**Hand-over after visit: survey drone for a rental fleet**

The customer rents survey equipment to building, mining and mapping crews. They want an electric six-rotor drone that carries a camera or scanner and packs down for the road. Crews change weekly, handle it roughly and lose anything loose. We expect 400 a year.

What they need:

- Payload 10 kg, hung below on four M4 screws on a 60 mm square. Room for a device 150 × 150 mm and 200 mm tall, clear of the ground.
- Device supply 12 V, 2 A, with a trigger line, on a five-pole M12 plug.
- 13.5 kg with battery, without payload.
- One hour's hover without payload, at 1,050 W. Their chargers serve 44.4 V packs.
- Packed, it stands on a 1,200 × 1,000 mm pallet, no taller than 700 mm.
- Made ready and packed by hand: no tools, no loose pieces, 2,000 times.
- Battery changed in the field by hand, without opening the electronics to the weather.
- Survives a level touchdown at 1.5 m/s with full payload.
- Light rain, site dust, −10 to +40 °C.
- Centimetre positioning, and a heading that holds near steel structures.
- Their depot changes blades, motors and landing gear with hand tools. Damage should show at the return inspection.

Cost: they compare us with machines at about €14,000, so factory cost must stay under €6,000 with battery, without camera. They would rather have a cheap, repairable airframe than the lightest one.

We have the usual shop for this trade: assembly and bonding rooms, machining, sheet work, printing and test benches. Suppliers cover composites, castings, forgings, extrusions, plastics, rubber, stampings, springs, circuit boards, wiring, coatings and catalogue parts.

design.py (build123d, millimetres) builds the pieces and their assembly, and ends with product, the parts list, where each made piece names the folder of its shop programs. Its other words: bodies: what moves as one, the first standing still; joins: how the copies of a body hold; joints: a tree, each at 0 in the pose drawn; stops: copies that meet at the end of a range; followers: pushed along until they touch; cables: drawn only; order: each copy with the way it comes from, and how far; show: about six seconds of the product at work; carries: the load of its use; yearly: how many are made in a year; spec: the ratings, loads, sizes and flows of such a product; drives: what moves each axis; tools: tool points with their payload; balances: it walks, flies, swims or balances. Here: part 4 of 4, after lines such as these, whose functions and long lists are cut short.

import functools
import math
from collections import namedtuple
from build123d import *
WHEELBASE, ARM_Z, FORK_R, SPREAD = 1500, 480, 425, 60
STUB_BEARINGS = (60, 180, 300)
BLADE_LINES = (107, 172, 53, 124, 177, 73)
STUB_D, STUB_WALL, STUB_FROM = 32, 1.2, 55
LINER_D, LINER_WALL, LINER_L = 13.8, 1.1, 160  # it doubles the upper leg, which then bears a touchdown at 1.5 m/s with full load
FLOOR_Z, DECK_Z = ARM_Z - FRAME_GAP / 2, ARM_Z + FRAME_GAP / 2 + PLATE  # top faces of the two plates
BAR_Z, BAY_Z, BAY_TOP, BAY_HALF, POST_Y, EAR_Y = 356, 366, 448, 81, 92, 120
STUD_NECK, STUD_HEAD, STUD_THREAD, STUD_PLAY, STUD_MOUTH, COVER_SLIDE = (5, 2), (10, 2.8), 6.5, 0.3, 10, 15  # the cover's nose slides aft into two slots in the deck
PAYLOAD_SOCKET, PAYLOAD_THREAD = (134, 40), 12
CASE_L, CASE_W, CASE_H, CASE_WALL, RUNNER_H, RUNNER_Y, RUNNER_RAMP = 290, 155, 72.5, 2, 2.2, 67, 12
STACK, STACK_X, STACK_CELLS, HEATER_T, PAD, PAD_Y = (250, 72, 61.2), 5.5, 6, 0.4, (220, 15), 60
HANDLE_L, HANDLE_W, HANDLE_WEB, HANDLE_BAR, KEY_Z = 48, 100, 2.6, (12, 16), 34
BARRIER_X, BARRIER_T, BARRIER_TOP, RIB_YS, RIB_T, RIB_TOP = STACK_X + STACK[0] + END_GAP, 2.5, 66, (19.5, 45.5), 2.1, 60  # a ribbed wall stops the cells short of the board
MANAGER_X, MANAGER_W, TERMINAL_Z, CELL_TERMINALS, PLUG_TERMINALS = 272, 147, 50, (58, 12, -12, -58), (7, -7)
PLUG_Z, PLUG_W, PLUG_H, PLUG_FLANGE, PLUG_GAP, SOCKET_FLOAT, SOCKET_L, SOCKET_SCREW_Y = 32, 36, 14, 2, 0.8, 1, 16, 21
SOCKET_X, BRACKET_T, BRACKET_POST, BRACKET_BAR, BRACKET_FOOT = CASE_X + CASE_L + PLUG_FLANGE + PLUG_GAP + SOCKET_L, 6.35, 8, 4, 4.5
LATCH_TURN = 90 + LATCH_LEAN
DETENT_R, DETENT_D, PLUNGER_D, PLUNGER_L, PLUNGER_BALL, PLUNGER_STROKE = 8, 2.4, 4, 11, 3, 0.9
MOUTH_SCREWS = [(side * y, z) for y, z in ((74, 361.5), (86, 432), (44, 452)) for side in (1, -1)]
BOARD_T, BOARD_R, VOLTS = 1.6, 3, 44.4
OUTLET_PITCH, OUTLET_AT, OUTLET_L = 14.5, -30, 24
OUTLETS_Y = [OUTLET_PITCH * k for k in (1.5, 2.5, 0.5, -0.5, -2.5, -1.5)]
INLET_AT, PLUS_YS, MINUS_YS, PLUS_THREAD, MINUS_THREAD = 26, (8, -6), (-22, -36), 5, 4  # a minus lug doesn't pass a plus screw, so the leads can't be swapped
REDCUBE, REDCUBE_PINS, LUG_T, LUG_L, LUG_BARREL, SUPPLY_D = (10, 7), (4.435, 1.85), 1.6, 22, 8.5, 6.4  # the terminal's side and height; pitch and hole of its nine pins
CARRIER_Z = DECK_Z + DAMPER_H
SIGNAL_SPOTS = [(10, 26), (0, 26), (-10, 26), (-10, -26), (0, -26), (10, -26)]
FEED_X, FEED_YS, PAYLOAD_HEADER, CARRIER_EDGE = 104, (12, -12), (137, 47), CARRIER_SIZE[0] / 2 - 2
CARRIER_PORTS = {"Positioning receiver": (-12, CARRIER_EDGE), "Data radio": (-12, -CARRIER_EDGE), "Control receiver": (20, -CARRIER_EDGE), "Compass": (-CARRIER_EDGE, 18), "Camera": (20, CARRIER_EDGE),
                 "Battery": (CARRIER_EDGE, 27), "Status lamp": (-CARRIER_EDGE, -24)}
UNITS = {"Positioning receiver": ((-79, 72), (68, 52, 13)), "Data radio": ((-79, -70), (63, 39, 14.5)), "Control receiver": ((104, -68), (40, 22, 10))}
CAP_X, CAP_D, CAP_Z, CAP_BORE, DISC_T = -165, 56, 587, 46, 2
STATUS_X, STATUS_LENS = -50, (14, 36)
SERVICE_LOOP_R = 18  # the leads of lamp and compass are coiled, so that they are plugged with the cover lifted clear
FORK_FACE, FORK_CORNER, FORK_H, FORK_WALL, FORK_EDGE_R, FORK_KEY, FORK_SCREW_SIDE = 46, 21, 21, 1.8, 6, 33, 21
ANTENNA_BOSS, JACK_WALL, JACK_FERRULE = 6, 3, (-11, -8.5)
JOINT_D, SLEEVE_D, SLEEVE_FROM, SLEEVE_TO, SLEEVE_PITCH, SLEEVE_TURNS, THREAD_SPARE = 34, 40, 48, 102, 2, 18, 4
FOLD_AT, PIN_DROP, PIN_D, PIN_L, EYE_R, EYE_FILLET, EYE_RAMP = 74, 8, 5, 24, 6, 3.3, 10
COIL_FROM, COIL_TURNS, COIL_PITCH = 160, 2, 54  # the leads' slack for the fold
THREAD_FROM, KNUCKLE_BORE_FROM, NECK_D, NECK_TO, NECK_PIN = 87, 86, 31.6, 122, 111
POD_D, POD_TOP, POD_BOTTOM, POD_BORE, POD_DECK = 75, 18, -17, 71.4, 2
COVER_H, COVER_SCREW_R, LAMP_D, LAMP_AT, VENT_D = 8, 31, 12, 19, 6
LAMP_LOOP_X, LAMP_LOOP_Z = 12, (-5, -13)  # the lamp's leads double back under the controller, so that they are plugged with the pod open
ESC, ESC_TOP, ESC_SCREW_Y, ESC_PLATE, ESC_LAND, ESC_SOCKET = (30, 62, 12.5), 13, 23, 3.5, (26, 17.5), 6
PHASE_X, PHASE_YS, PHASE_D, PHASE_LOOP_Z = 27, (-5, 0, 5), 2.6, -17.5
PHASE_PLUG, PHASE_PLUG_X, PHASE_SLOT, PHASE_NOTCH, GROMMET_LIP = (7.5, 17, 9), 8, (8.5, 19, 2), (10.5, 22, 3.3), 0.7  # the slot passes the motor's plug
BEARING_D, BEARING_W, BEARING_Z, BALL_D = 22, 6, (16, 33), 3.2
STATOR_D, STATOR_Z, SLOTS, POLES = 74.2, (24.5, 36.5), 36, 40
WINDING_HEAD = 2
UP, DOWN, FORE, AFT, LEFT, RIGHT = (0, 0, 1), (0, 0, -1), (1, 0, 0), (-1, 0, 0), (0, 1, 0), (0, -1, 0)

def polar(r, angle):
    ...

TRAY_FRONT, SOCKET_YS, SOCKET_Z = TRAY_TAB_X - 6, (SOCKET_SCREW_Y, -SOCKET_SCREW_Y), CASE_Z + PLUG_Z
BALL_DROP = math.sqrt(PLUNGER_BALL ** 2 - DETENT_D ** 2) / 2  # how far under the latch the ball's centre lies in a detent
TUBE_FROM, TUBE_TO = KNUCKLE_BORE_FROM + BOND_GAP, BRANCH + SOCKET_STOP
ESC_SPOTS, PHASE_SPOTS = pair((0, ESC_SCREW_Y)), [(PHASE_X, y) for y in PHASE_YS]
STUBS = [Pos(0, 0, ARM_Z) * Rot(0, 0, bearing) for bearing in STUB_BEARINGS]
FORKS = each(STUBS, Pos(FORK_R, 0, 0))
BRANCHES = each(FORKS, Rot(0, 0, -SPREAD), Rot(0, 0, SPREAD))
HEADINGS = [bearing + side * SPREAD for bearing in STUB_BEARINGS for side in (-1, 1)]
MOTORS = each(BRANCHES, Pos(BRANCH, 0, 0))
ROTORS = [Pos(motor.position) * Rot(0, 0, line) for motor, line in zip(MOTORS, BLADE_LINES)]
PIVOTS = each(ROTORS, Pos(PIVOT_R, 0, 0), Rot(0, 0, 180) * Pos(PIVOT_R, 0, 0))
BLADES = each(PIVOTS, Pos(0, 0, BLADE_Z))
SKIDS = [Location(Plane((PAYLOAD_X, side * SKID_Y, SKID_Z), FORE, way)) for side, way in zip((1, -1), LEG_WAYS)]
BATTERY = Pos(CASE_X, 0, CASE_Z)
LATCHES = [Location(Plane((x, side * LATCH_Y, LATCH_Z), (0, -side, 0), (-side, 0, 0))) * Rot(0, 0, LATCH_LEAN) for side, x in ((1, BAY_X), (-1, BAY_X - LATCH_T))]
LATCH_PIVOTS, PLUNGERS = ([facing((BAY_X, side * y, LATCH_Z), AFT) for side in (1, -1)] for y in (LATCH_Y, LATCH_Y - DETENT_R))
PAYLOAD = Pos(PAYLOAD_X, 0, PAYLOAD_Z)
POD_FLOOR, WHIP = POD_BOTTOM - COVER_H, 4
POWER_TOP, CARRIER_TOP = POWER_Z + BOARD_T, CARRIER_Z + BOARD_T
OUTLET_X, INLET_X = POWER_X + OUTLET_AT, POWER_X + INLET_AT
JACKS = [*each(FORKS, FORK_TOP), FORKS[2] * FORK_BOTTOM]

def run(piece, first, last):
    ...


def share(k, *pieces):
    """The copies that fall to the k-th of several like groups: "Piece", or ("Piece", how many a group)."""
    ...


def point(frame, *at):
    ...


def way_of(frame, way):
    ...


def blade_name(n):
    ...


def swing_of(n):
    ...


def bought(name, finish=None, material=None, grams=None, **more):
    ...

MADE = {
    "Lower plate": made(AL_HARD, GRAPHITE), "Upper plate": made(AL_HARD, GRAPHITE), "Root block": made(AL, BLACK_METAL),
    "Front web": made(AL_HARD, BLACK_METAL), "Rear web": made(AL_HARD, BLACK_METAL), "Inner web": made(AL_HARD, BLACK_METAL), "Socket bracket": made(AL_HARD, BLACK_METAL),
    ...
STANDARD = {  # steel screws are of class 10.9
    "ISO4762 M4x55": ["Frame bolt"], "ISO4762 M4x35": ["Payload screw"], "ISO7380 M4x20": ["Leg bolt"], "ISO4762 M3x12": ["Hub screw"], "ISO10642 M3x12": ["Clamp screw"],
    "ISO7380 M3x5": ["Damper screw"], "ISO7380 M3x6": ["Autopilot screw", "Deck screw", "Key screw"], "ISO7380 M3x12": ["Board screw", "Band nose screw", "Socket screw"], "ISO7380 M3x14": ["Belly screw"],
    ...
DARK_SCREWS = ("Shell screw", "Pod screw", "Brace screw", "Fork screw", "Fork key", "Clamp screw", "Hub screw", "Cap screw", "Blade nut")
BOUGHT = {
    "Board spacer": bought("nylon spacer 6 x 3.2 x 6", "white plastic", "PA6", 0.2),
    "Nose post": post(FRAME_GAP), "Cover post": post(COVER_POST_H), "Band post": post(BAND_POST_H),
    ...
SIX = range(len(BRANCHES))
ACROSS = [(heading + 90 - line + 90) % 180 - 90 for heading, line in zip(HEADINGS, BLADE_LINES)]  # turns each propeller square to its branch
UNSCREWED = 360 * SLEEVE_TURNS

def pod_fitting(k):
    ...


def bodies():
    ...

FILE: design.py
def joins():
    kinds = [("Compass cap", "Top cover", "glue"), ("Compass", "Compass cap", "glue"), ("Status lamp", "Top cover", "glue"), ("Cover gasket", "Band", "glue"), ("Nose gasket", "Left shell", "glue"),
             ("Battery plug", "Battery case", "glue"), ("Battery lid", "Battery case", "glue"), ("Power key", "Battery case", "glue"), ("Pack vent", "Battery case", "glue"), ("Heater film", "Cell stack", "glue")]
    rows = [[f"{a}-1", f"{b}-1", how] for a, b, how in kinds]
    rows += [[name, "Battery case-1", "glue"] for name in run("Cell stack", 1, 2)] + [[name, "Top cover-1", "press"] for name in run("Cover insert", 1, 2)]
    rows += [[name, "Lower plate-1", "press"] for name in run("Press nut", 1, 6)] + [[name, "Battery tray-1", "press"] for name in run("Press nut", 7, 10)]
    rows += [["Left arm seal-1", "Stub-1", "press"], ["Tail seal-1", "Stub-2", "press"], ["Right arm seal-1", "Stub-3", "press"], ["Antenna ring-1", "Positioning antenna-2", "glue"]]
    rows += [[name, "Power board-1", "solder"] for name in share(0, ("Plus terminal", 2), ("Minus terminal", 2))] + [[name, "Rear bulkhead-1", "press"] for name in share(0, ("Latch stop", 2), ("Plunger", 2))]
    rows += [[pad, f"Cell stack-{n + 1}", "glue"] for n in (0, 1) for pad in share(n, "Cell pad", ("End pad", 2))] + [[name, "Front bulkhead-1", "glue"] for name in run("Bumper", 1, 4)]
    rows += [[f"Blanking plug-{j + 1}", f"Fork half-{2 * j + 1}", "press"] for j in (0, 1)]
    for j in range(len(STUBS)):
        rows += [[tube, half, "glue"] for tube in share(j, "Stub", ("Spigot", 2)) for half in share(j, ("Fork half", 2))]
        rows += [[*share(j, "Stub", "Root block"), "glue"], *([pin, f"Root block-{j + 1}", "press"] for pin in share(j, ("Root pin", 2)))]
    for n in range(1, 5):
        rows += [[f"Leg-{n}", f"Leg socket-{n}", "glue"], [f"Leg-{n}", f"Tee-{n}", "glue"], [f"Tee-{n}", f"Skid-{(n + 1) // 2}", "glue"], [f"Skid boot-{n}", f"Skid-{(n + 1) // 2}", "press"],
                 [f"Leg pin-{n}", f"Leg socket-{n}", "press"], [f"Leg pin-{n + 4}", f"Tee-{n}", "glue"], [f"Leg liner-{n}", f"Leg-{n}", "glue"]]
    for k in SIX:
        kinds = [("Fold pin", "Knuckle", "press"), ("Sleeve stop", "Branch tube", "glue"), ("Branch tube", "Knuckle", "glue"), ("Motor mount", "Branch tube", "clamp"), ("Stator", "Motor base", "glue"),
                 ("Magnet ring", "Bell", "glue"), ("Motor shaft", "Bell", "press"), ("Navigation lamp", "Pod cover", "glue"), ("Phase grommet", "Motor mount", "press")]
        rows += [[*share(k, a, b), how] for a, b, how in kinds] + [[pod_fitting(k), f"Pod cover-{k + 1}", "glue"], [f"Motor plug-{k + 1}", "Power board-1", "solder"]]
        for part, seat in (("Fold bush", "Spigot"), ("Bearing outer ring", "Motor base"), ("Branch pin", "Knuckle")):
            rows += [[name, f"{seat}-{k + 1}", "press"] for name in share(k, (part, 2))]
    return rows


def joints():
    rows = [{"name": f"latch {n + 1}", "type": "hinge", "on": "frame", "moves": f"latch {n + 1}", "at": point(latch, 0, 0, 0), "axis": way_of(latch, DOWN), "range": [0, LATCH_TURN],
             "holds_by": share(n, "Latch washer", "Latch")} for n, latch in enumerate(LATCHES)]
    rows += [{"name": f"ball {n + 1}", "type": "slide", "on": "frame", "moves": f"ball {n + 1}", "at": point(plunger, 0, 0, 0), "axis": FORE,
              "range": [round(PLUNGER_BALL / 2 - BALL_DROP - out, 2) for out in (PLUNGER_STROKE, 0)]} for n, plunger in enumerate(PLUNGERS)]
    rows += [{"name": "battery", "type": "slide", "on": "frame", "moves": "battery", "at": point(BATTERY, 0, 0, 0), "axis": AFT, "range": [0, 400], "comes_out": True, "after": {"latch 1": LATCH_TURN, "latch 2": LATCH_TURN}}]
    for k, branch in enumerate(BRANCHES):
        n = k + 1
        rows += [{"name": f"fold {n}", "type": "hinge", "on": "frame", "moves": f"branch {n}", "at": point(branch, FOLD_AT, 0, -PIN_DROP), "axis": way_of(branch, LEFT), "range": [0, 90],
                  "after": {f"sleeve {n}": UNSCREWED, f"rotor {n}": ACROSS[k]}, "holds_by": share(k, "Lock sleeve", "Spigot")},
                 {"name": f"sleeve {n}", "type": "screw", "on": f"branch {n}", "moves": f"sleeve {n}", "at": point(branch, SLEEVE_TO, 0, 0), "axis": way_of(branch, FORE), "pitch": SLEEVE_PITCH,
                  "range": [0, UNSCREWED], "comes_out": True, "holds_by": share(k, "Sleeve ring", "Lock sleeve")},
                 {"name": f"rotor {n}", "type": "hinge", "on": f"branch {n}", "moves": f"rotor {n}", "at": point(MOTORS[k], 0, 0, BEARING_Z[1]), "axis": UP}]
    for n, blade in enumerate(BLADES):
        rows += [{"name": f"blade {n + 1}", "type": "hinge", "on": f"rotor {n // 2 + 1}", "moves": f"blade {n + 1}", "at": point(blade, 0, 0, 0), "axis": UP, "range": swing_of(n),
                  "holds_by": [f"Blade washer-{2 * n + 2}", blade_name(n)]}]
    return rows


def put(names, way=None, travel=40, frame=Location(), **more):
    return {"put": [names] if isinstance(names, str) else names, **({"from": way_of(frame, way), "travel": travel} if way else {}), **more}


def group(name, steps, way, travel, frame=Location()):
    return [{"group": name, "steps": steps}, put("@" + name, way, travel, frame)]


def pod_steps(k):
    one, branch = (lambda *pieces: share(k, *pieces)), BRANCHES[k]
    bearings = list(zip(one(("Bearing outer ring", 2)), one(("Bearing inner ring", 2))))
    bell = [put(one("Bell")), put(one("Magnet ring"), DOWN), put(one("Motor shaft"), UP)]
    motor = [put(one("Motor base")), put(list(bearings[0]), DOWN, 15), put(list(bearings[1]), UP, 15), put(one("Stator"), UP), put(one("Preload washer"), UP, 10),
             *group(f"bell {k + 1}", bell, UP, 40), put(one("Shaft clip"), AFT, 60, ROTORS[k])]
    return [put(one("Motor mount")), *group(f"motor {k + 1}", motor, UP, 20), put(one(("Motor screw", 4), "Phase grommet"), DOWN, 50), put(one("Speed controller"), DOWN, 50), put(one(("Controller screw", 2)), DOWN, 50)]


def branch_steps(k):
    one, branch = (lambda *pieces: share(k, *pieces)), BRANCHES[k]
    spigot = [put(one("Spigot")), *(put(bush, way, 25, branch) for bush, way in zip(one(("Fold bush", 2)), (LEFT, RIGHT))), put(one("Sleeve ring"), FORE, 35, branch)]
    cover = [put(one("Pod cover")), put([*one("Navigation lamp"), pod_fitting(k)], DOWN, 15)]
    return [put(one("Knuckle")), *group(f"spigot {k + 1}", spigot, AFT, 20, branch), put(one("Fold pin"), LEFT, 35, branch), put(one("Branch tube"), FORE, 50, branch),
            *(put(pin, way, 15, branch) for pin, way in zip(one(("Branch pin", 2)), (LEFT, RIGHT))), put(one("Lock sleeve"), FORE, 360, branch), put(one("Sleeve stop"), FORE, 290, branch),
            *group(f"pod {k + 1}", pod_steps(k), FORE, 65, branch), put(one(("Key screw", 2)), UP, 15), put(one("Clamp screw"), LEFT, 20, branch),
            *group(f"pod cover {k + 1}", cover, DOWN, 20), put(one(("Pod screw", 4)), DOWN, 20)]


def arm_steps(j):
    lower, upper = share(j, ("Fork half", 2))
    above, below = ("Positioning antenna-1", "Upright antenna-1", "Positioning antenna-2")[j], ("Blanking plug-1", "Blanking plug-2", "Hanging antenna-1")[j]
    jack = lambda n, inside, outside: [put(f"Antenna jack-{n}", inside, 25), put(f"Jack nut-{n}", outside, 15)]
    return [put(lower), *jack(len(JACKS), UP, DOWN) * (j == 2), put(share(j, "Stub"), UP), *(step for k in (2 * j, 2 * j + 1) for step in group(f"branch {k + 1}", branch_steps(k), UP, 60)),
            *group(f"fork top {j + 1}", [put(upper), *jack(j + 1, DOWN, UP)], UP, 40),
            *(put(share(2 * j + n, ("Fork key", 3), ("Fork screw", 3)), way, 35) for n, way in enumerate((DOWN, UP))), put(above, UP, 15), put(below, DOWN, 15), *[put("Antenna ring-1", UP, 20)] * (j == 2),
            put(("Left arm seal-1", "Tail seal-1", "Right arm seal-1")[j], AFT, 170, STUBS[j]), put(share(j, "Root block"), AFT, 95, STUBS[j]),
            *(put(pin, way, 15) for pin, way in zip(share(j, ("Root pin", 2)), (UP, DOWN)))]


def gear_steps(side):
    skid, steps = SKIDS[side], [put(f"Skid-{side + 1}")]
    ends = list(zip((2 * side + 1, 2 * side + 2), (FORE, AFT)))
    for n, way in ends:
        steps += [put(f"Tee-{n}", way, 130), put(f"Skid boot-{n}", way, 90), put(f"Leg-{n}", UP, 45, skid), put(f"Leg pin-{n + 4}", LEFT, 30, skid), put(f"Leg liner-{n}", UP, LINER_L + 5, skid)]
    steps += [put(f"Brace-{side + 1}", UP, 140, skid)]
    for n, way in ends:
        steps += [put(f"Brace spacer-{n}", way, 30), put(f"Brace screw-{n}", way, 30), put(f"Leg socket-{n}", UP, 40, skid), put(f"Leg pin-{n}", way, 30)]
    return steps


def propeller_steps(k):
    washers, one = share(k, ("Blade washer", 4)), (lambda *pieces: share(k, *pieces))
    return [put(one("Hub"), UP, 20), put(one(("Hub screw", 2)), UP, 25), put(washers[::2], UP, 15), put([blade_name(2 * k), blade_name(2 * k + 1)], UP, 30), put(washers[1::2], UP, 15),
            put(one(("Blade spring", 2)), UP, 15), put(one("Hub cap"), UP, 15), *(put(nut, FORE, 30, PIVOTS[2 * k + n]) for n, nut in enumerate(one(("Blade nut", 2)))), put(one(("Blade screw", 2), ("Cap screw", 2)), UP, 25)]


def root_steps(j):
    """The arm's lower pin finds its hole in the plate, and four screws hold it at once."""
    return [*group(f"arm {j + 1}", arm_steps(j), UP, 100), put(share(j, ("Root screw", 4)), DOWN, 15)]


def shell_way(side):
    return [[0, side * 200, 0], [0, 0, -170], [0, side * 900, 0]]


def order():
    power = [put("Power board-1"), put([*run("Motor plug", 1, 6), *run("Plus terminal", 1, 2), *run("Minus terminal", 1, 2)], UP, 15)]
    carrier = [put("Carrier board-1"), put("Autopilot-1", UP, 15), put(run("Autopilot screw", 1, 4), DOWN, 15)]
    deck = [put("Upper plate-1"), put([*run("Damper", 1, 4), *(f"{name}-1" for name in UNITS), *run("Cover post", 1, 3), *run("Band post", 1, 2)], UP, 15), put(run("Deck screw", 1, 11) + run("Damper screw", 1, 4), DOWN, 15)]
    tray = [put("Battery tray-1"), put(run("Press nut", 7, 10), UP, 10), put("Socket bracket-1", FORE, 20), put(run("Bracket screw", 1, 2), AFT, 15), put("Battery socket-1", AFT, 20), put(run("Socket screw", 1, 2), FORE, 15)]
    cap = [put("Compass cap-1"), put("Compass-1", DOWN, 15)]
    cover = [put("Top cover-1"), put(run("Cover insert", 1, 2), DOWN, 50), put(run("Cover stud", 1, 2), DOWN, 50), put("Status lamp-1", UP, 15), *group("compass", cap, UP, 20)]
    belly = [put("Belly plate-1"), put("Payload socket-1", DOWN, 20), put("Socket nut-1", UP, 15)]
    front = [put("Front bulkhead-1"), put(run("Bumper", 1, 4), FORE, 15)]
    rear = [put("Rear bulkhead-1"), put(run("Latch stop", 1, 2), AFT, 15), *(put(share(n, "Plunger", "Plunger ball"), AFT, 15) for n in (0, 1)), put("Bay mouth-1", AFT, 15), put(run("Mouth screw", 1, len(MOUTH_SCREWS)), FORE, 20)]
    shell = [put("Left shell-1"), put("Nose gasket-1", RIGHT, 15)]
    payload = [put("Payload plate-1"), put(run("Isolator", 1, 4), UP, 25)]
    stack = lambda n: group(f"stack {n + 1}", [put(share(n, "Cell stack")), *(put(pad, way, 10) for pad, way in zip(share(n, ("End pad", 2)), (AFT, FORE)))], UP, 75)
    battery = [put("Battery case-1"), put("Battery plug-1", FORE, 20), put(["Power key-1", "Pack vent-1"], AFT, 60), put("Management board-1", UP, 75), *stack(0), put("Heater film-1", UP, 75),
               *stack(1), put(run("Cell pad", 1, 2), UP, 15), put("Battery lid-1", UP, 15)]
    return [put("Lower plate-1"), put([*run("Press nut", 1, 6), *run("Bay rail", 1, 2)], DOWN, 10), put(run("Rail screw", 1, 4), UP, 15),
            put(share(0, ("Board spacer", 4), ("Nose post", 2), ("Front web", 2), ("Rear web", 2), ("Inner web", 2)), UP, 20), put(run("Post screw", 1, 2) + run("Web screw", 1, 8), DOWN, 20),
            *group("power board", power, UP, 50), put(run("Board screw", 1, 4), UP, 50), *(step for j in range(len(STUBS)) for step in root_steps(j)),
            *group("deck", deck, UP, 40), put(run("Root screw", 13, 24) + run("Web screw", 9, 16) + run("Post screw", 3, 4), UP, 15),
            *group("front bulkhead", front, DOWN, 80), put(run("Frame bolt", 1, 2), UP, 60), *group("rear bulkhead", rear, DOWN, 80), put(run("Frame bolt", 3, 4), UP, 60),
            *group("carrier", carrier, UP, 40), put(run("Damper screw", 5, 8), UP, 15),
            *group("tray", tray, FORE, 340), put(run("Bracket screw", 3, 4), UP, 50), put(share(0, ("Plus lug", 2), ("Minus lug", 2)), FORE, 50), put(share(0, ("Plus screw", 2), ("Minus screw", 2)), UP, 50),
            *(step for side in (0, 1) for step in group(f"gear {side + 1}", gear_steps(side), DOWN, 45, SKIDS[side])), put(run("Leg bolt", 1, 8), AFT, 30), put(run("Leg nut", 1, 8), FORE, 15),
            put("Band-1", UP, 180), put([*run("Band nose screw", 1, 2), *run("Band tail screw", 1, 2)], UP, 50), put("Cover gasket-1", UP, 130),
            {"group": "left shell", "steps": shell}, put("@left shell", path=shell_way(1)), put(run("Shell screw", 1, 3), LEFT, 60), put("Right shell-1", path=shell_way(-1)), put(run("Shell screw", 4, 6), RIGHT, 60),
            {"group": "cover", "steps": cover}, put("@cover", path=[[COVER_SLIDE, 0, 0], [0, 0, 130]]), put(run("Cover washer", 1, 3), UP, 15), put(run("Cover screw", 1, 3), UP, 15),
            *group("belly", belly, DOWN, 30), put(run("Belly screw", 1, 4), DOWN, 30),
            *group("payload", payload, DOWN, 30), put(run("Catch washer", 1, 4), DOWN, 15), put(run("Payload screw", 1, 4), DOWN, 40),
            *(step for k in SIX for step in propeller_steps(k)), *group("battery", battery, AFT, 400),
            *(put(run(piece, 1, 2), AFT, 100) for piece in ("Latch", "Latch washer", "Latch screw"))]


def lead(d, finish, *corners_of):
    """A cable round corners (body, point), each bent to four diameters where there is room."""
    spots, through = [Vector(p) for _, p in corners_of], []
    mark = lambda body, p, way: through.append([body, [round(v, 2) for v in p], [round(v, 3) for v in way.normalized()]])
    mark(corners_of[0][0], spots[0], spots[1] - spots[0])
    for (body, _), a, p, b in zip(corners_of[1:], spots, spots[1:], spots[2:]):
        before, after = (p - a).normalized(), (b - p).normalized()
        turn = math.radians(before.get_angle(after))
        reach = min(4 * d * math.tan(turn / 2), (0.95 if a is spots[0] else 0.49) * (p - a).length, (0.95 if b is spots[-1] else 0.49) * (b - p).length)
        if turn < 0.2:
            mark(body, p, before + after)
            continue
        mark(body, p - before * reach, before)
        if turn > 1:
            mark(body, p + (after - before).normalized() * reach * math.tan(turn / 4), before + after)
        mark(body, p + after * reach, after)
    mark(corners_of[-1][0], spots[-1], spots[-1] - spots[-2])
    return {"d": d, "finish": finish, "through": through}


def fixed(*points):
    return [("frame", p) for p in points]


def service_loop(x, y, hand, sides, low, high):
    """A rising coil about an upright axis at x; the lead comes into it at y, heading aft. Hand 1 is anticlockwise from above."""
    round_it = [polar(SERVICE_LOOP_R / math.cos(math.radians(30)), hand * 60 * (n + 2)) for n in range(sides + 1)]
    return [(x + u, y - hand * SERVICE_LOOP_R + v, low + (high - low) * n / sides) for n, (u, v) in enumerate(round_it)]


def along_arm(k, in_stub, in_branch, z, start):
    """From the stub's root, past its root pins, through fork and fold and a loose coil to the end of the branch; offsets are toward the side of that branch."""
    side, stub, branch, body = k % 2 * 2 - 1, STUBS[k // 2], BRANCHES[k], f"branch {k + 1}"
    bend = (in_stub * math.cos(math.radians(SPREAD)) - in_branch) / math.sin(math.radians(SPREAD))
    coil = [(body, point(branch * Rot(60 * n, 0, 0), COIL_FROM + n * COIL_PITCH / 6, side * in_branch, z)) for n in range(6 * COIL_TURNS + 1)]
    return [*fixed(point(stub, start, side * in_stub, z - 12), point(stub, STUB_FROM + 60, side * in_stub, z - 10), point(stub, FORK_R - 80, side * in_stub, z), point(stub, FORK_R + bend, side * in_stub, z),
                   point(branch, FORK_KEY, side * in_branch, z)), (body, point(branch, NECK_PIN, side * in_branch, z)), *coil, (body, point(branch, TUBE_TO, side * in_branch, z))]

def cables():
    RED, BLACK, WHITE, GREY = "red rubber", "black rubber", "white plastic", "grey plastic"
    rows, header_z, unit_z, lug_z = [], CARRIER_TOP + 3, DECK_Z + 7, POWER_TOP + REDCUBE[1] + LUG_BARREL / 2 - 0.5
    for k, (y, finish) in enumerate(zip(PLUS_YS + MINUS_YS, (RED, RED, BLACK, BLACK))):
        tail = (1.5 - k) * (SUPPLY_D + 0.6)
        rows += [lead(SUPPLY_D, finish, *fixed((SOCKET_X, tail, SOCKET_Z - 2), (209, tail, SOCKET_Z - 2), (209, y, lug_z), (INLET_X + LUG_L, y, lug_z)))]
    pack, end, top, over = (lambda *points: [("battery", point(BATTERY, *p)) for p in points]), STACK_X + STACK[0], CASE_WALL + STACK[2], BARRIER_TOP + 1.8
    board, terminal_x = MANAGER_X - BOARD_T / 2, 4 + BOARD_T / 2
    # Flat copper braids, 10 wide and sleeved; those from the cells pass over the barrier
    rows += [lead(1.8, finish, *pack((CASE_L - 8, y, PLUG_Z), (MANAGER_X + terminal_x, y, PLUG_Z), (MANAGER_X + terminal_x, y, TERMINAL_Z))) for y, finish in zip(PLUG_TERMINALS, (RED, BLACK))]
    rows += [lead(1.8, finish, *pack((end - 14, y, top + 0.9), (end - 3, y, over), (board - 7, y, over), (board - 7, y, TERMINAL_Z + 7.5))) for y, finish in zip(CELL_TERMINALS, (RED, BLACK) * 2)]
    rows += [lead(d, WHITE, *pack((end - 14, y, top + d / 2), (end - 3, y, over), (board, y, over))) for y, d in ((36, 3), (-36, 3), (0.7, 1.2), (-0.7, 1.2))]
    rows += [lead(0.4, GREY, *pack((0.7, 0, KEY_Z), (STACK_X - 1.2, 0, KEY_Z), (STACK_X - 1.2, 4, over), (board, 4, over))), lead(1.5, GREY, *pack((MANAGER_X + BOARD_T / 2, 0, PLUG_Z), (CASE_L - 8, 0, PLUG_Z)))]
    plug_z = ESC_TOP - ESC[2] + 2 - PHASE_PLUG[2]
    for k, motor in enumerate(MOTORS):
        side, pod, socket = k % 2 * 2 - 1, (lambda *points: [(f"branch {k + 1}", point(motor, *p)) for p in points]), ESC[0] / 2 + ESC_SOCKET
        for z, dy, finish in ((8.2, 2.5, RED), (4.8, -2.5, BLACK)):
            y, lane = OUTLETS_Y[k] + dy, 0.8 * OUTLETS_Y[k] + dy
            start = 20 if k // 2 == 1 else (abs(lane) - math.copysign(3.25, side * lane)) / math.sin(math.radians(STUB_BEARINGS[0]))
            outlet = fixed(*((OUTLET_X - OUTLET_L - aft, across, POWER_TOP + 2.6) for aft, across in ((0, y), (5, y), (20, lane))))
            rows += [lead(3.2, finish, *outlet, *along_arm(k, 6.5, 1.4, z, start), *pod((-socket, side * 1.4, z)))]
        rows += [lead(2, WHITE, *fixed((*SIGNAL_SPOTS[k], CARRIER_Z), (*SIGNAL_SPOTS[k], ARM_Z - 4)), *along_arm(k, 3.8, -1.6, 5, STUB_FROM - 4), *pod((-socket, -side * 1.6, 5)))]
        rows += [lead(PHASE_D, BLACK, *pod((PHASE_PLUG_X, y, plug_z), (PHASE_PLUG_X, y, PHASE_LOOP_Z), (x, y, PHASE_LOOP_Z), (x, y, STATOR_Z[0] - WINDING_HEAD))) for x, y in PHASE_SPOTS]
        lamp_x, (out, back) = -LAMP_AT - 2, LAMP_LOOP_Z
        rows += [lead(1, finish, *pod((-ESC[0] / 2, y - 11, 6), (lamp_x, y - 11, 6), (lamp_x, y - 11, out), (LAMP_LOOP_X, y - 11, out), (LAMP_LOOP_X, y - 11, back), (lamp_x, y, back), (lamp_x, y, POD_FLOOR + 6)))
                 for y, finish in ((1, RED), (-1, BLACK))]
        if k == WHIP:
            (x, y), (_, width, _) = UNITS["Control receiver"]
            rows += [lead(1.8, GREY, *fixed((x + 6, y + width / 2, unit_z - 1), (x + 6, -38, unit_z - 1), (x + 6, -38, ARM_Z + 8), (30, -16, ARM_Z + 4)), *along_arm(k, 3.8, -1.5, 8, STUB_FROM - 12),
                          *pod((-27, 7, 7), (-27, 7, -12), (0, 0, -12), (0, 0, POD_FLOOR + 4)))]
    faces = {name: (x + size[0] / 2, y) for name, ((x, y), size) in UNITS.items()}
    for j, end, name, dy in ((0, 1, "Positioning receiver", -8), (2, 1, "Positioning receiver", 0), (1, 1, "Data radio", 6), (2, -1, "Data radio", -2)):
        (x, y), low = faces[name], -6 if end > 0 else -2
        ferrule = end * (FORK_H + JACK_FERRULE[1])
        rows += [lead(1.8, GREY, *fixed(point(FORKS[j], JACK_FERRULE[0], 0, ferrule), point(FORKS[j], -18, 0, ferrule), point(FORKS[j], -36, 0, 3 * end), point(FORKS[j], -90, 2 * end, low),
                                        point(STUBS[j], STUB_FROM - 25, 5 * end, low), (-22, math.copysign(38, y), ARM_Z + 9), (-22, y + dy, ARM_Z + 13), (-22, y + dy, unit_z), (x, y + dy, unit_z)))]
    for name, side in (("Positioning receiver", 1), ("Data radio", -1)):
        (x, y), port = faces[name], CARRIER_PORTS[name]
        rows += [lead(3, BLACK, *fixed((*port, header_z), (port[0], y + side * 14, header_z), (x, y + side * 14, unit_z)))]
    (x, y), (length, _, _) = UNITS["Control receiver"]
    port, compass, camera, (hx, hy), (sx, sy) = CARRIER_PORTS["Control receiver"], CARRIER_PORTS["Compass"], CARRIER_PORTS["Camera"], PAYLOAD_HEADER, PAYLOAD_SOCKET
    battery, status = CARRIER_PORTS["Battery"], CARRIER_PORTS["Status lamp"]
    rows += [lead(2.5, GREY, *fixed((SOCKET_X, 0, SOCKET_Z + 4.5), (SOCKET_X + 14, 0, SOCKET_Z + 4.5), (SOCKET_X + 10, 1, header_z), (battery[0] + 20, battery[1], header_z), (*battery, header_z))),
             lead(2.5, BLACK, *fixed((*status, header_z), *service_loop(STATUS_X - SERVICE_LOOP_R, status[1], -1, 9, header_z, CAP_Z - 28), (STATUS_X, -10, CAP_Z - 24), (STATUS_X, -10, CAP_Z - 6))),
             lead(3, BLACK, *fixed((*port, header_z), (port[0], y - 4, header_z), (x - length / 2, y - 4, unit_z - 1))),
             lead(3, BLACK, *fixed((*compass, header_z), *service_loop(CAP_X, compass[1], 1, 4, header_z, CAP_Z - 52), (CAP_X, 8, CAP_Z - 30), (CAP_X, 8, CAP_Z - 12))),
             lead(3, BLACK, *fixed((hx, hy, POWER_TOP), (hx, hy, POWER_TOP + 20), (hx, 84, POWER_TOP + 20), (hx, 84, BAR_Z + 6), (hx, sy + 5.2, BAR_Z + 7))),
             lead(2.5, WHITE, *fixed((*camera, header_z), (camera[0], 66, header_z), (sx - 3, 66, header_z), (sx - 3, 84, DECK_Z - 12), (sx - 3, 84, BAR_Z + 6), (sx - 3, sy + 5.2, BAR_Z + 7)))]
    return rows + [lead(3.6, RED, *fixed((CARRIER_EDGE, y, header_z), (FEED_X, y, header_z), (FEED_X, y, POWER_TOP))) for y in FEED_YS]


def spun(turns):
    return {f"rotor {k + 1}": ACROSS[k] + (k % 2 * 2 - 1) * 360 * turns for k in SIX}


STOWED = {f"blade {n + 1}": 90 if (BLADE_LINES[n // 2] + ACROSS[n // 2] + 180 * n - HEADINGS[n // 2]) % 360 == 90 else -90 for n in range(len(BLADES))}

product = {
    "name": "Forked-arm survey hexacopter",
    "yearly": 400,
    "pieces": {name: {"folder": name.lower().replace(" ", "_"), **about} for name, about in MADE.items()}
    | {name: bought(size, *("blackened steel", "stainless steel") * (name in DARK_SCREWS)) for size, names in STANDARD.items() for name in names} | BOUGHT,
    "bodies": bodies(),
    "joins": joins(),
    # Blades are paired by weight, and each rotor is balanced with its pair
    "joints": joints(),
    "stops": [{"joint": f"fold {k + 1}", "at": at, "between": share(k, "Knuckle", "Spigot")} for k in SIX for at in (0, 90)]
    + [{"joint": f"blade {n + 1}", "at": at, "between": [blade_name(n), f"Hub-{n // 2 + 1}"]} for n in range(len(BLADES)) for at in swing_of(n)]
    + [{"joint": f"sleeve {k + 1}", "at": at, "between": share(k, "Lock sleeve", stop)} for k in SIX for at, stop in ((0, "Spigot"), (UNSCREWED, "Sleeve stop"))]
    + [{"joint": "battery", "at": 0, "between": ["Battery lid-1", "Bay mouth-1"]}]
    + [{"joint": f"latch {n + 1}", "at": at, "between": share(n, "Latch", "Latch stop")} for n in range(len(LATCHES)) for at in (0, LATCH_TURN)],
    "followers": [{"joint": f"ball {n + 1}", "between": share(n, "Plunger ball", "Latch"), "toward": -1} for n in range(len(LATCHES))],
    # Hover with the full payload takes 1.53 N m a rotor, 85% of rated; peak thrust is 1.8 times the loaded weight
    "drives": [{"joint": f"rotor {k + 1}", "by": share(k, "Stator", "Magnet ring"), "rated": 1.8, "peak": 2.8, "speed": 3400 * 6, "brake": False} for k in SIX],
    "tools": [{"on": "Payload plate-1", "at": point(PAYLOAD, 0, 0, 0), "payload_kg": 10}],
    "balances": True,
    # 44.4 V, 66 A in loaded hover, and for seconds 160 A at peak or 180 A on a low pack: cell stacks with their balance leads, 200 A management board with a 150 A time-lag fuse, 200 A blade connector,
    #   two 8 AWG leads a pole on bolted 85 A terminals, the power board's shunts and its suppressor diode.
    #   From its six keyed 30 A outlets, each behind a 30 A fuse, a 14 AWG pair runs through stub, fork and fold to each speed controller, which limits its stator's three phases to 30 A and gives 5 V to its lamp.
    # 5.4 V, 2.5 A, twice: two fused regulators on the power board, one lead each to the carrier board, whose diodes leave 5 V for autopilot, positioning receiver, data radio, control receiver, compass, buzzer and status lamp.
    # 12 V, 2 A: the third regulator, to the payload socket, which also has the camera's trigger and exposure signals from the carrier board.
    # A signal lead runs from the carrier board to each speed controller, and coax from each antenna's jack to its receiver.
    # The key on the pack switches its output on and off; the heater, along the edges of all twelve cells, runs only while it is on. The pack reports to the autopilot by its signal pins, and in flight it warns but does not cut.
    # There is no brake or encoder: a controller stops when it is disarmed or its signal fails, and the key cuts everything.
    "cables": cables(),
    "order": order(),
    "show": [{"move": spun(10), "seconds": 3, "steady": True},
             {"move": STOWED | {f"sleeve {k + 1}": UNSCREWED for k in SIX}, "seconds": 1.2},
             {"move": {f"fold {k + 1}": 90 for k in SIX}, "seconds": 1.8}],
    "carries": [{"on": ["Payload plate-1"], "newtons": 100}],
    "spec": {"grams": 13500, "volts": VOLTS, "watts": 1050, "run_hours": 1, "hot": {"Heater film-1": 30},
             "loads": [{"on": f"Motor base-{k + 1}", "newtons": 76, "way": UP, "at": point(MOTORS[k], 0, 0, POD_TOP)} for k in (0, 1)]},
}
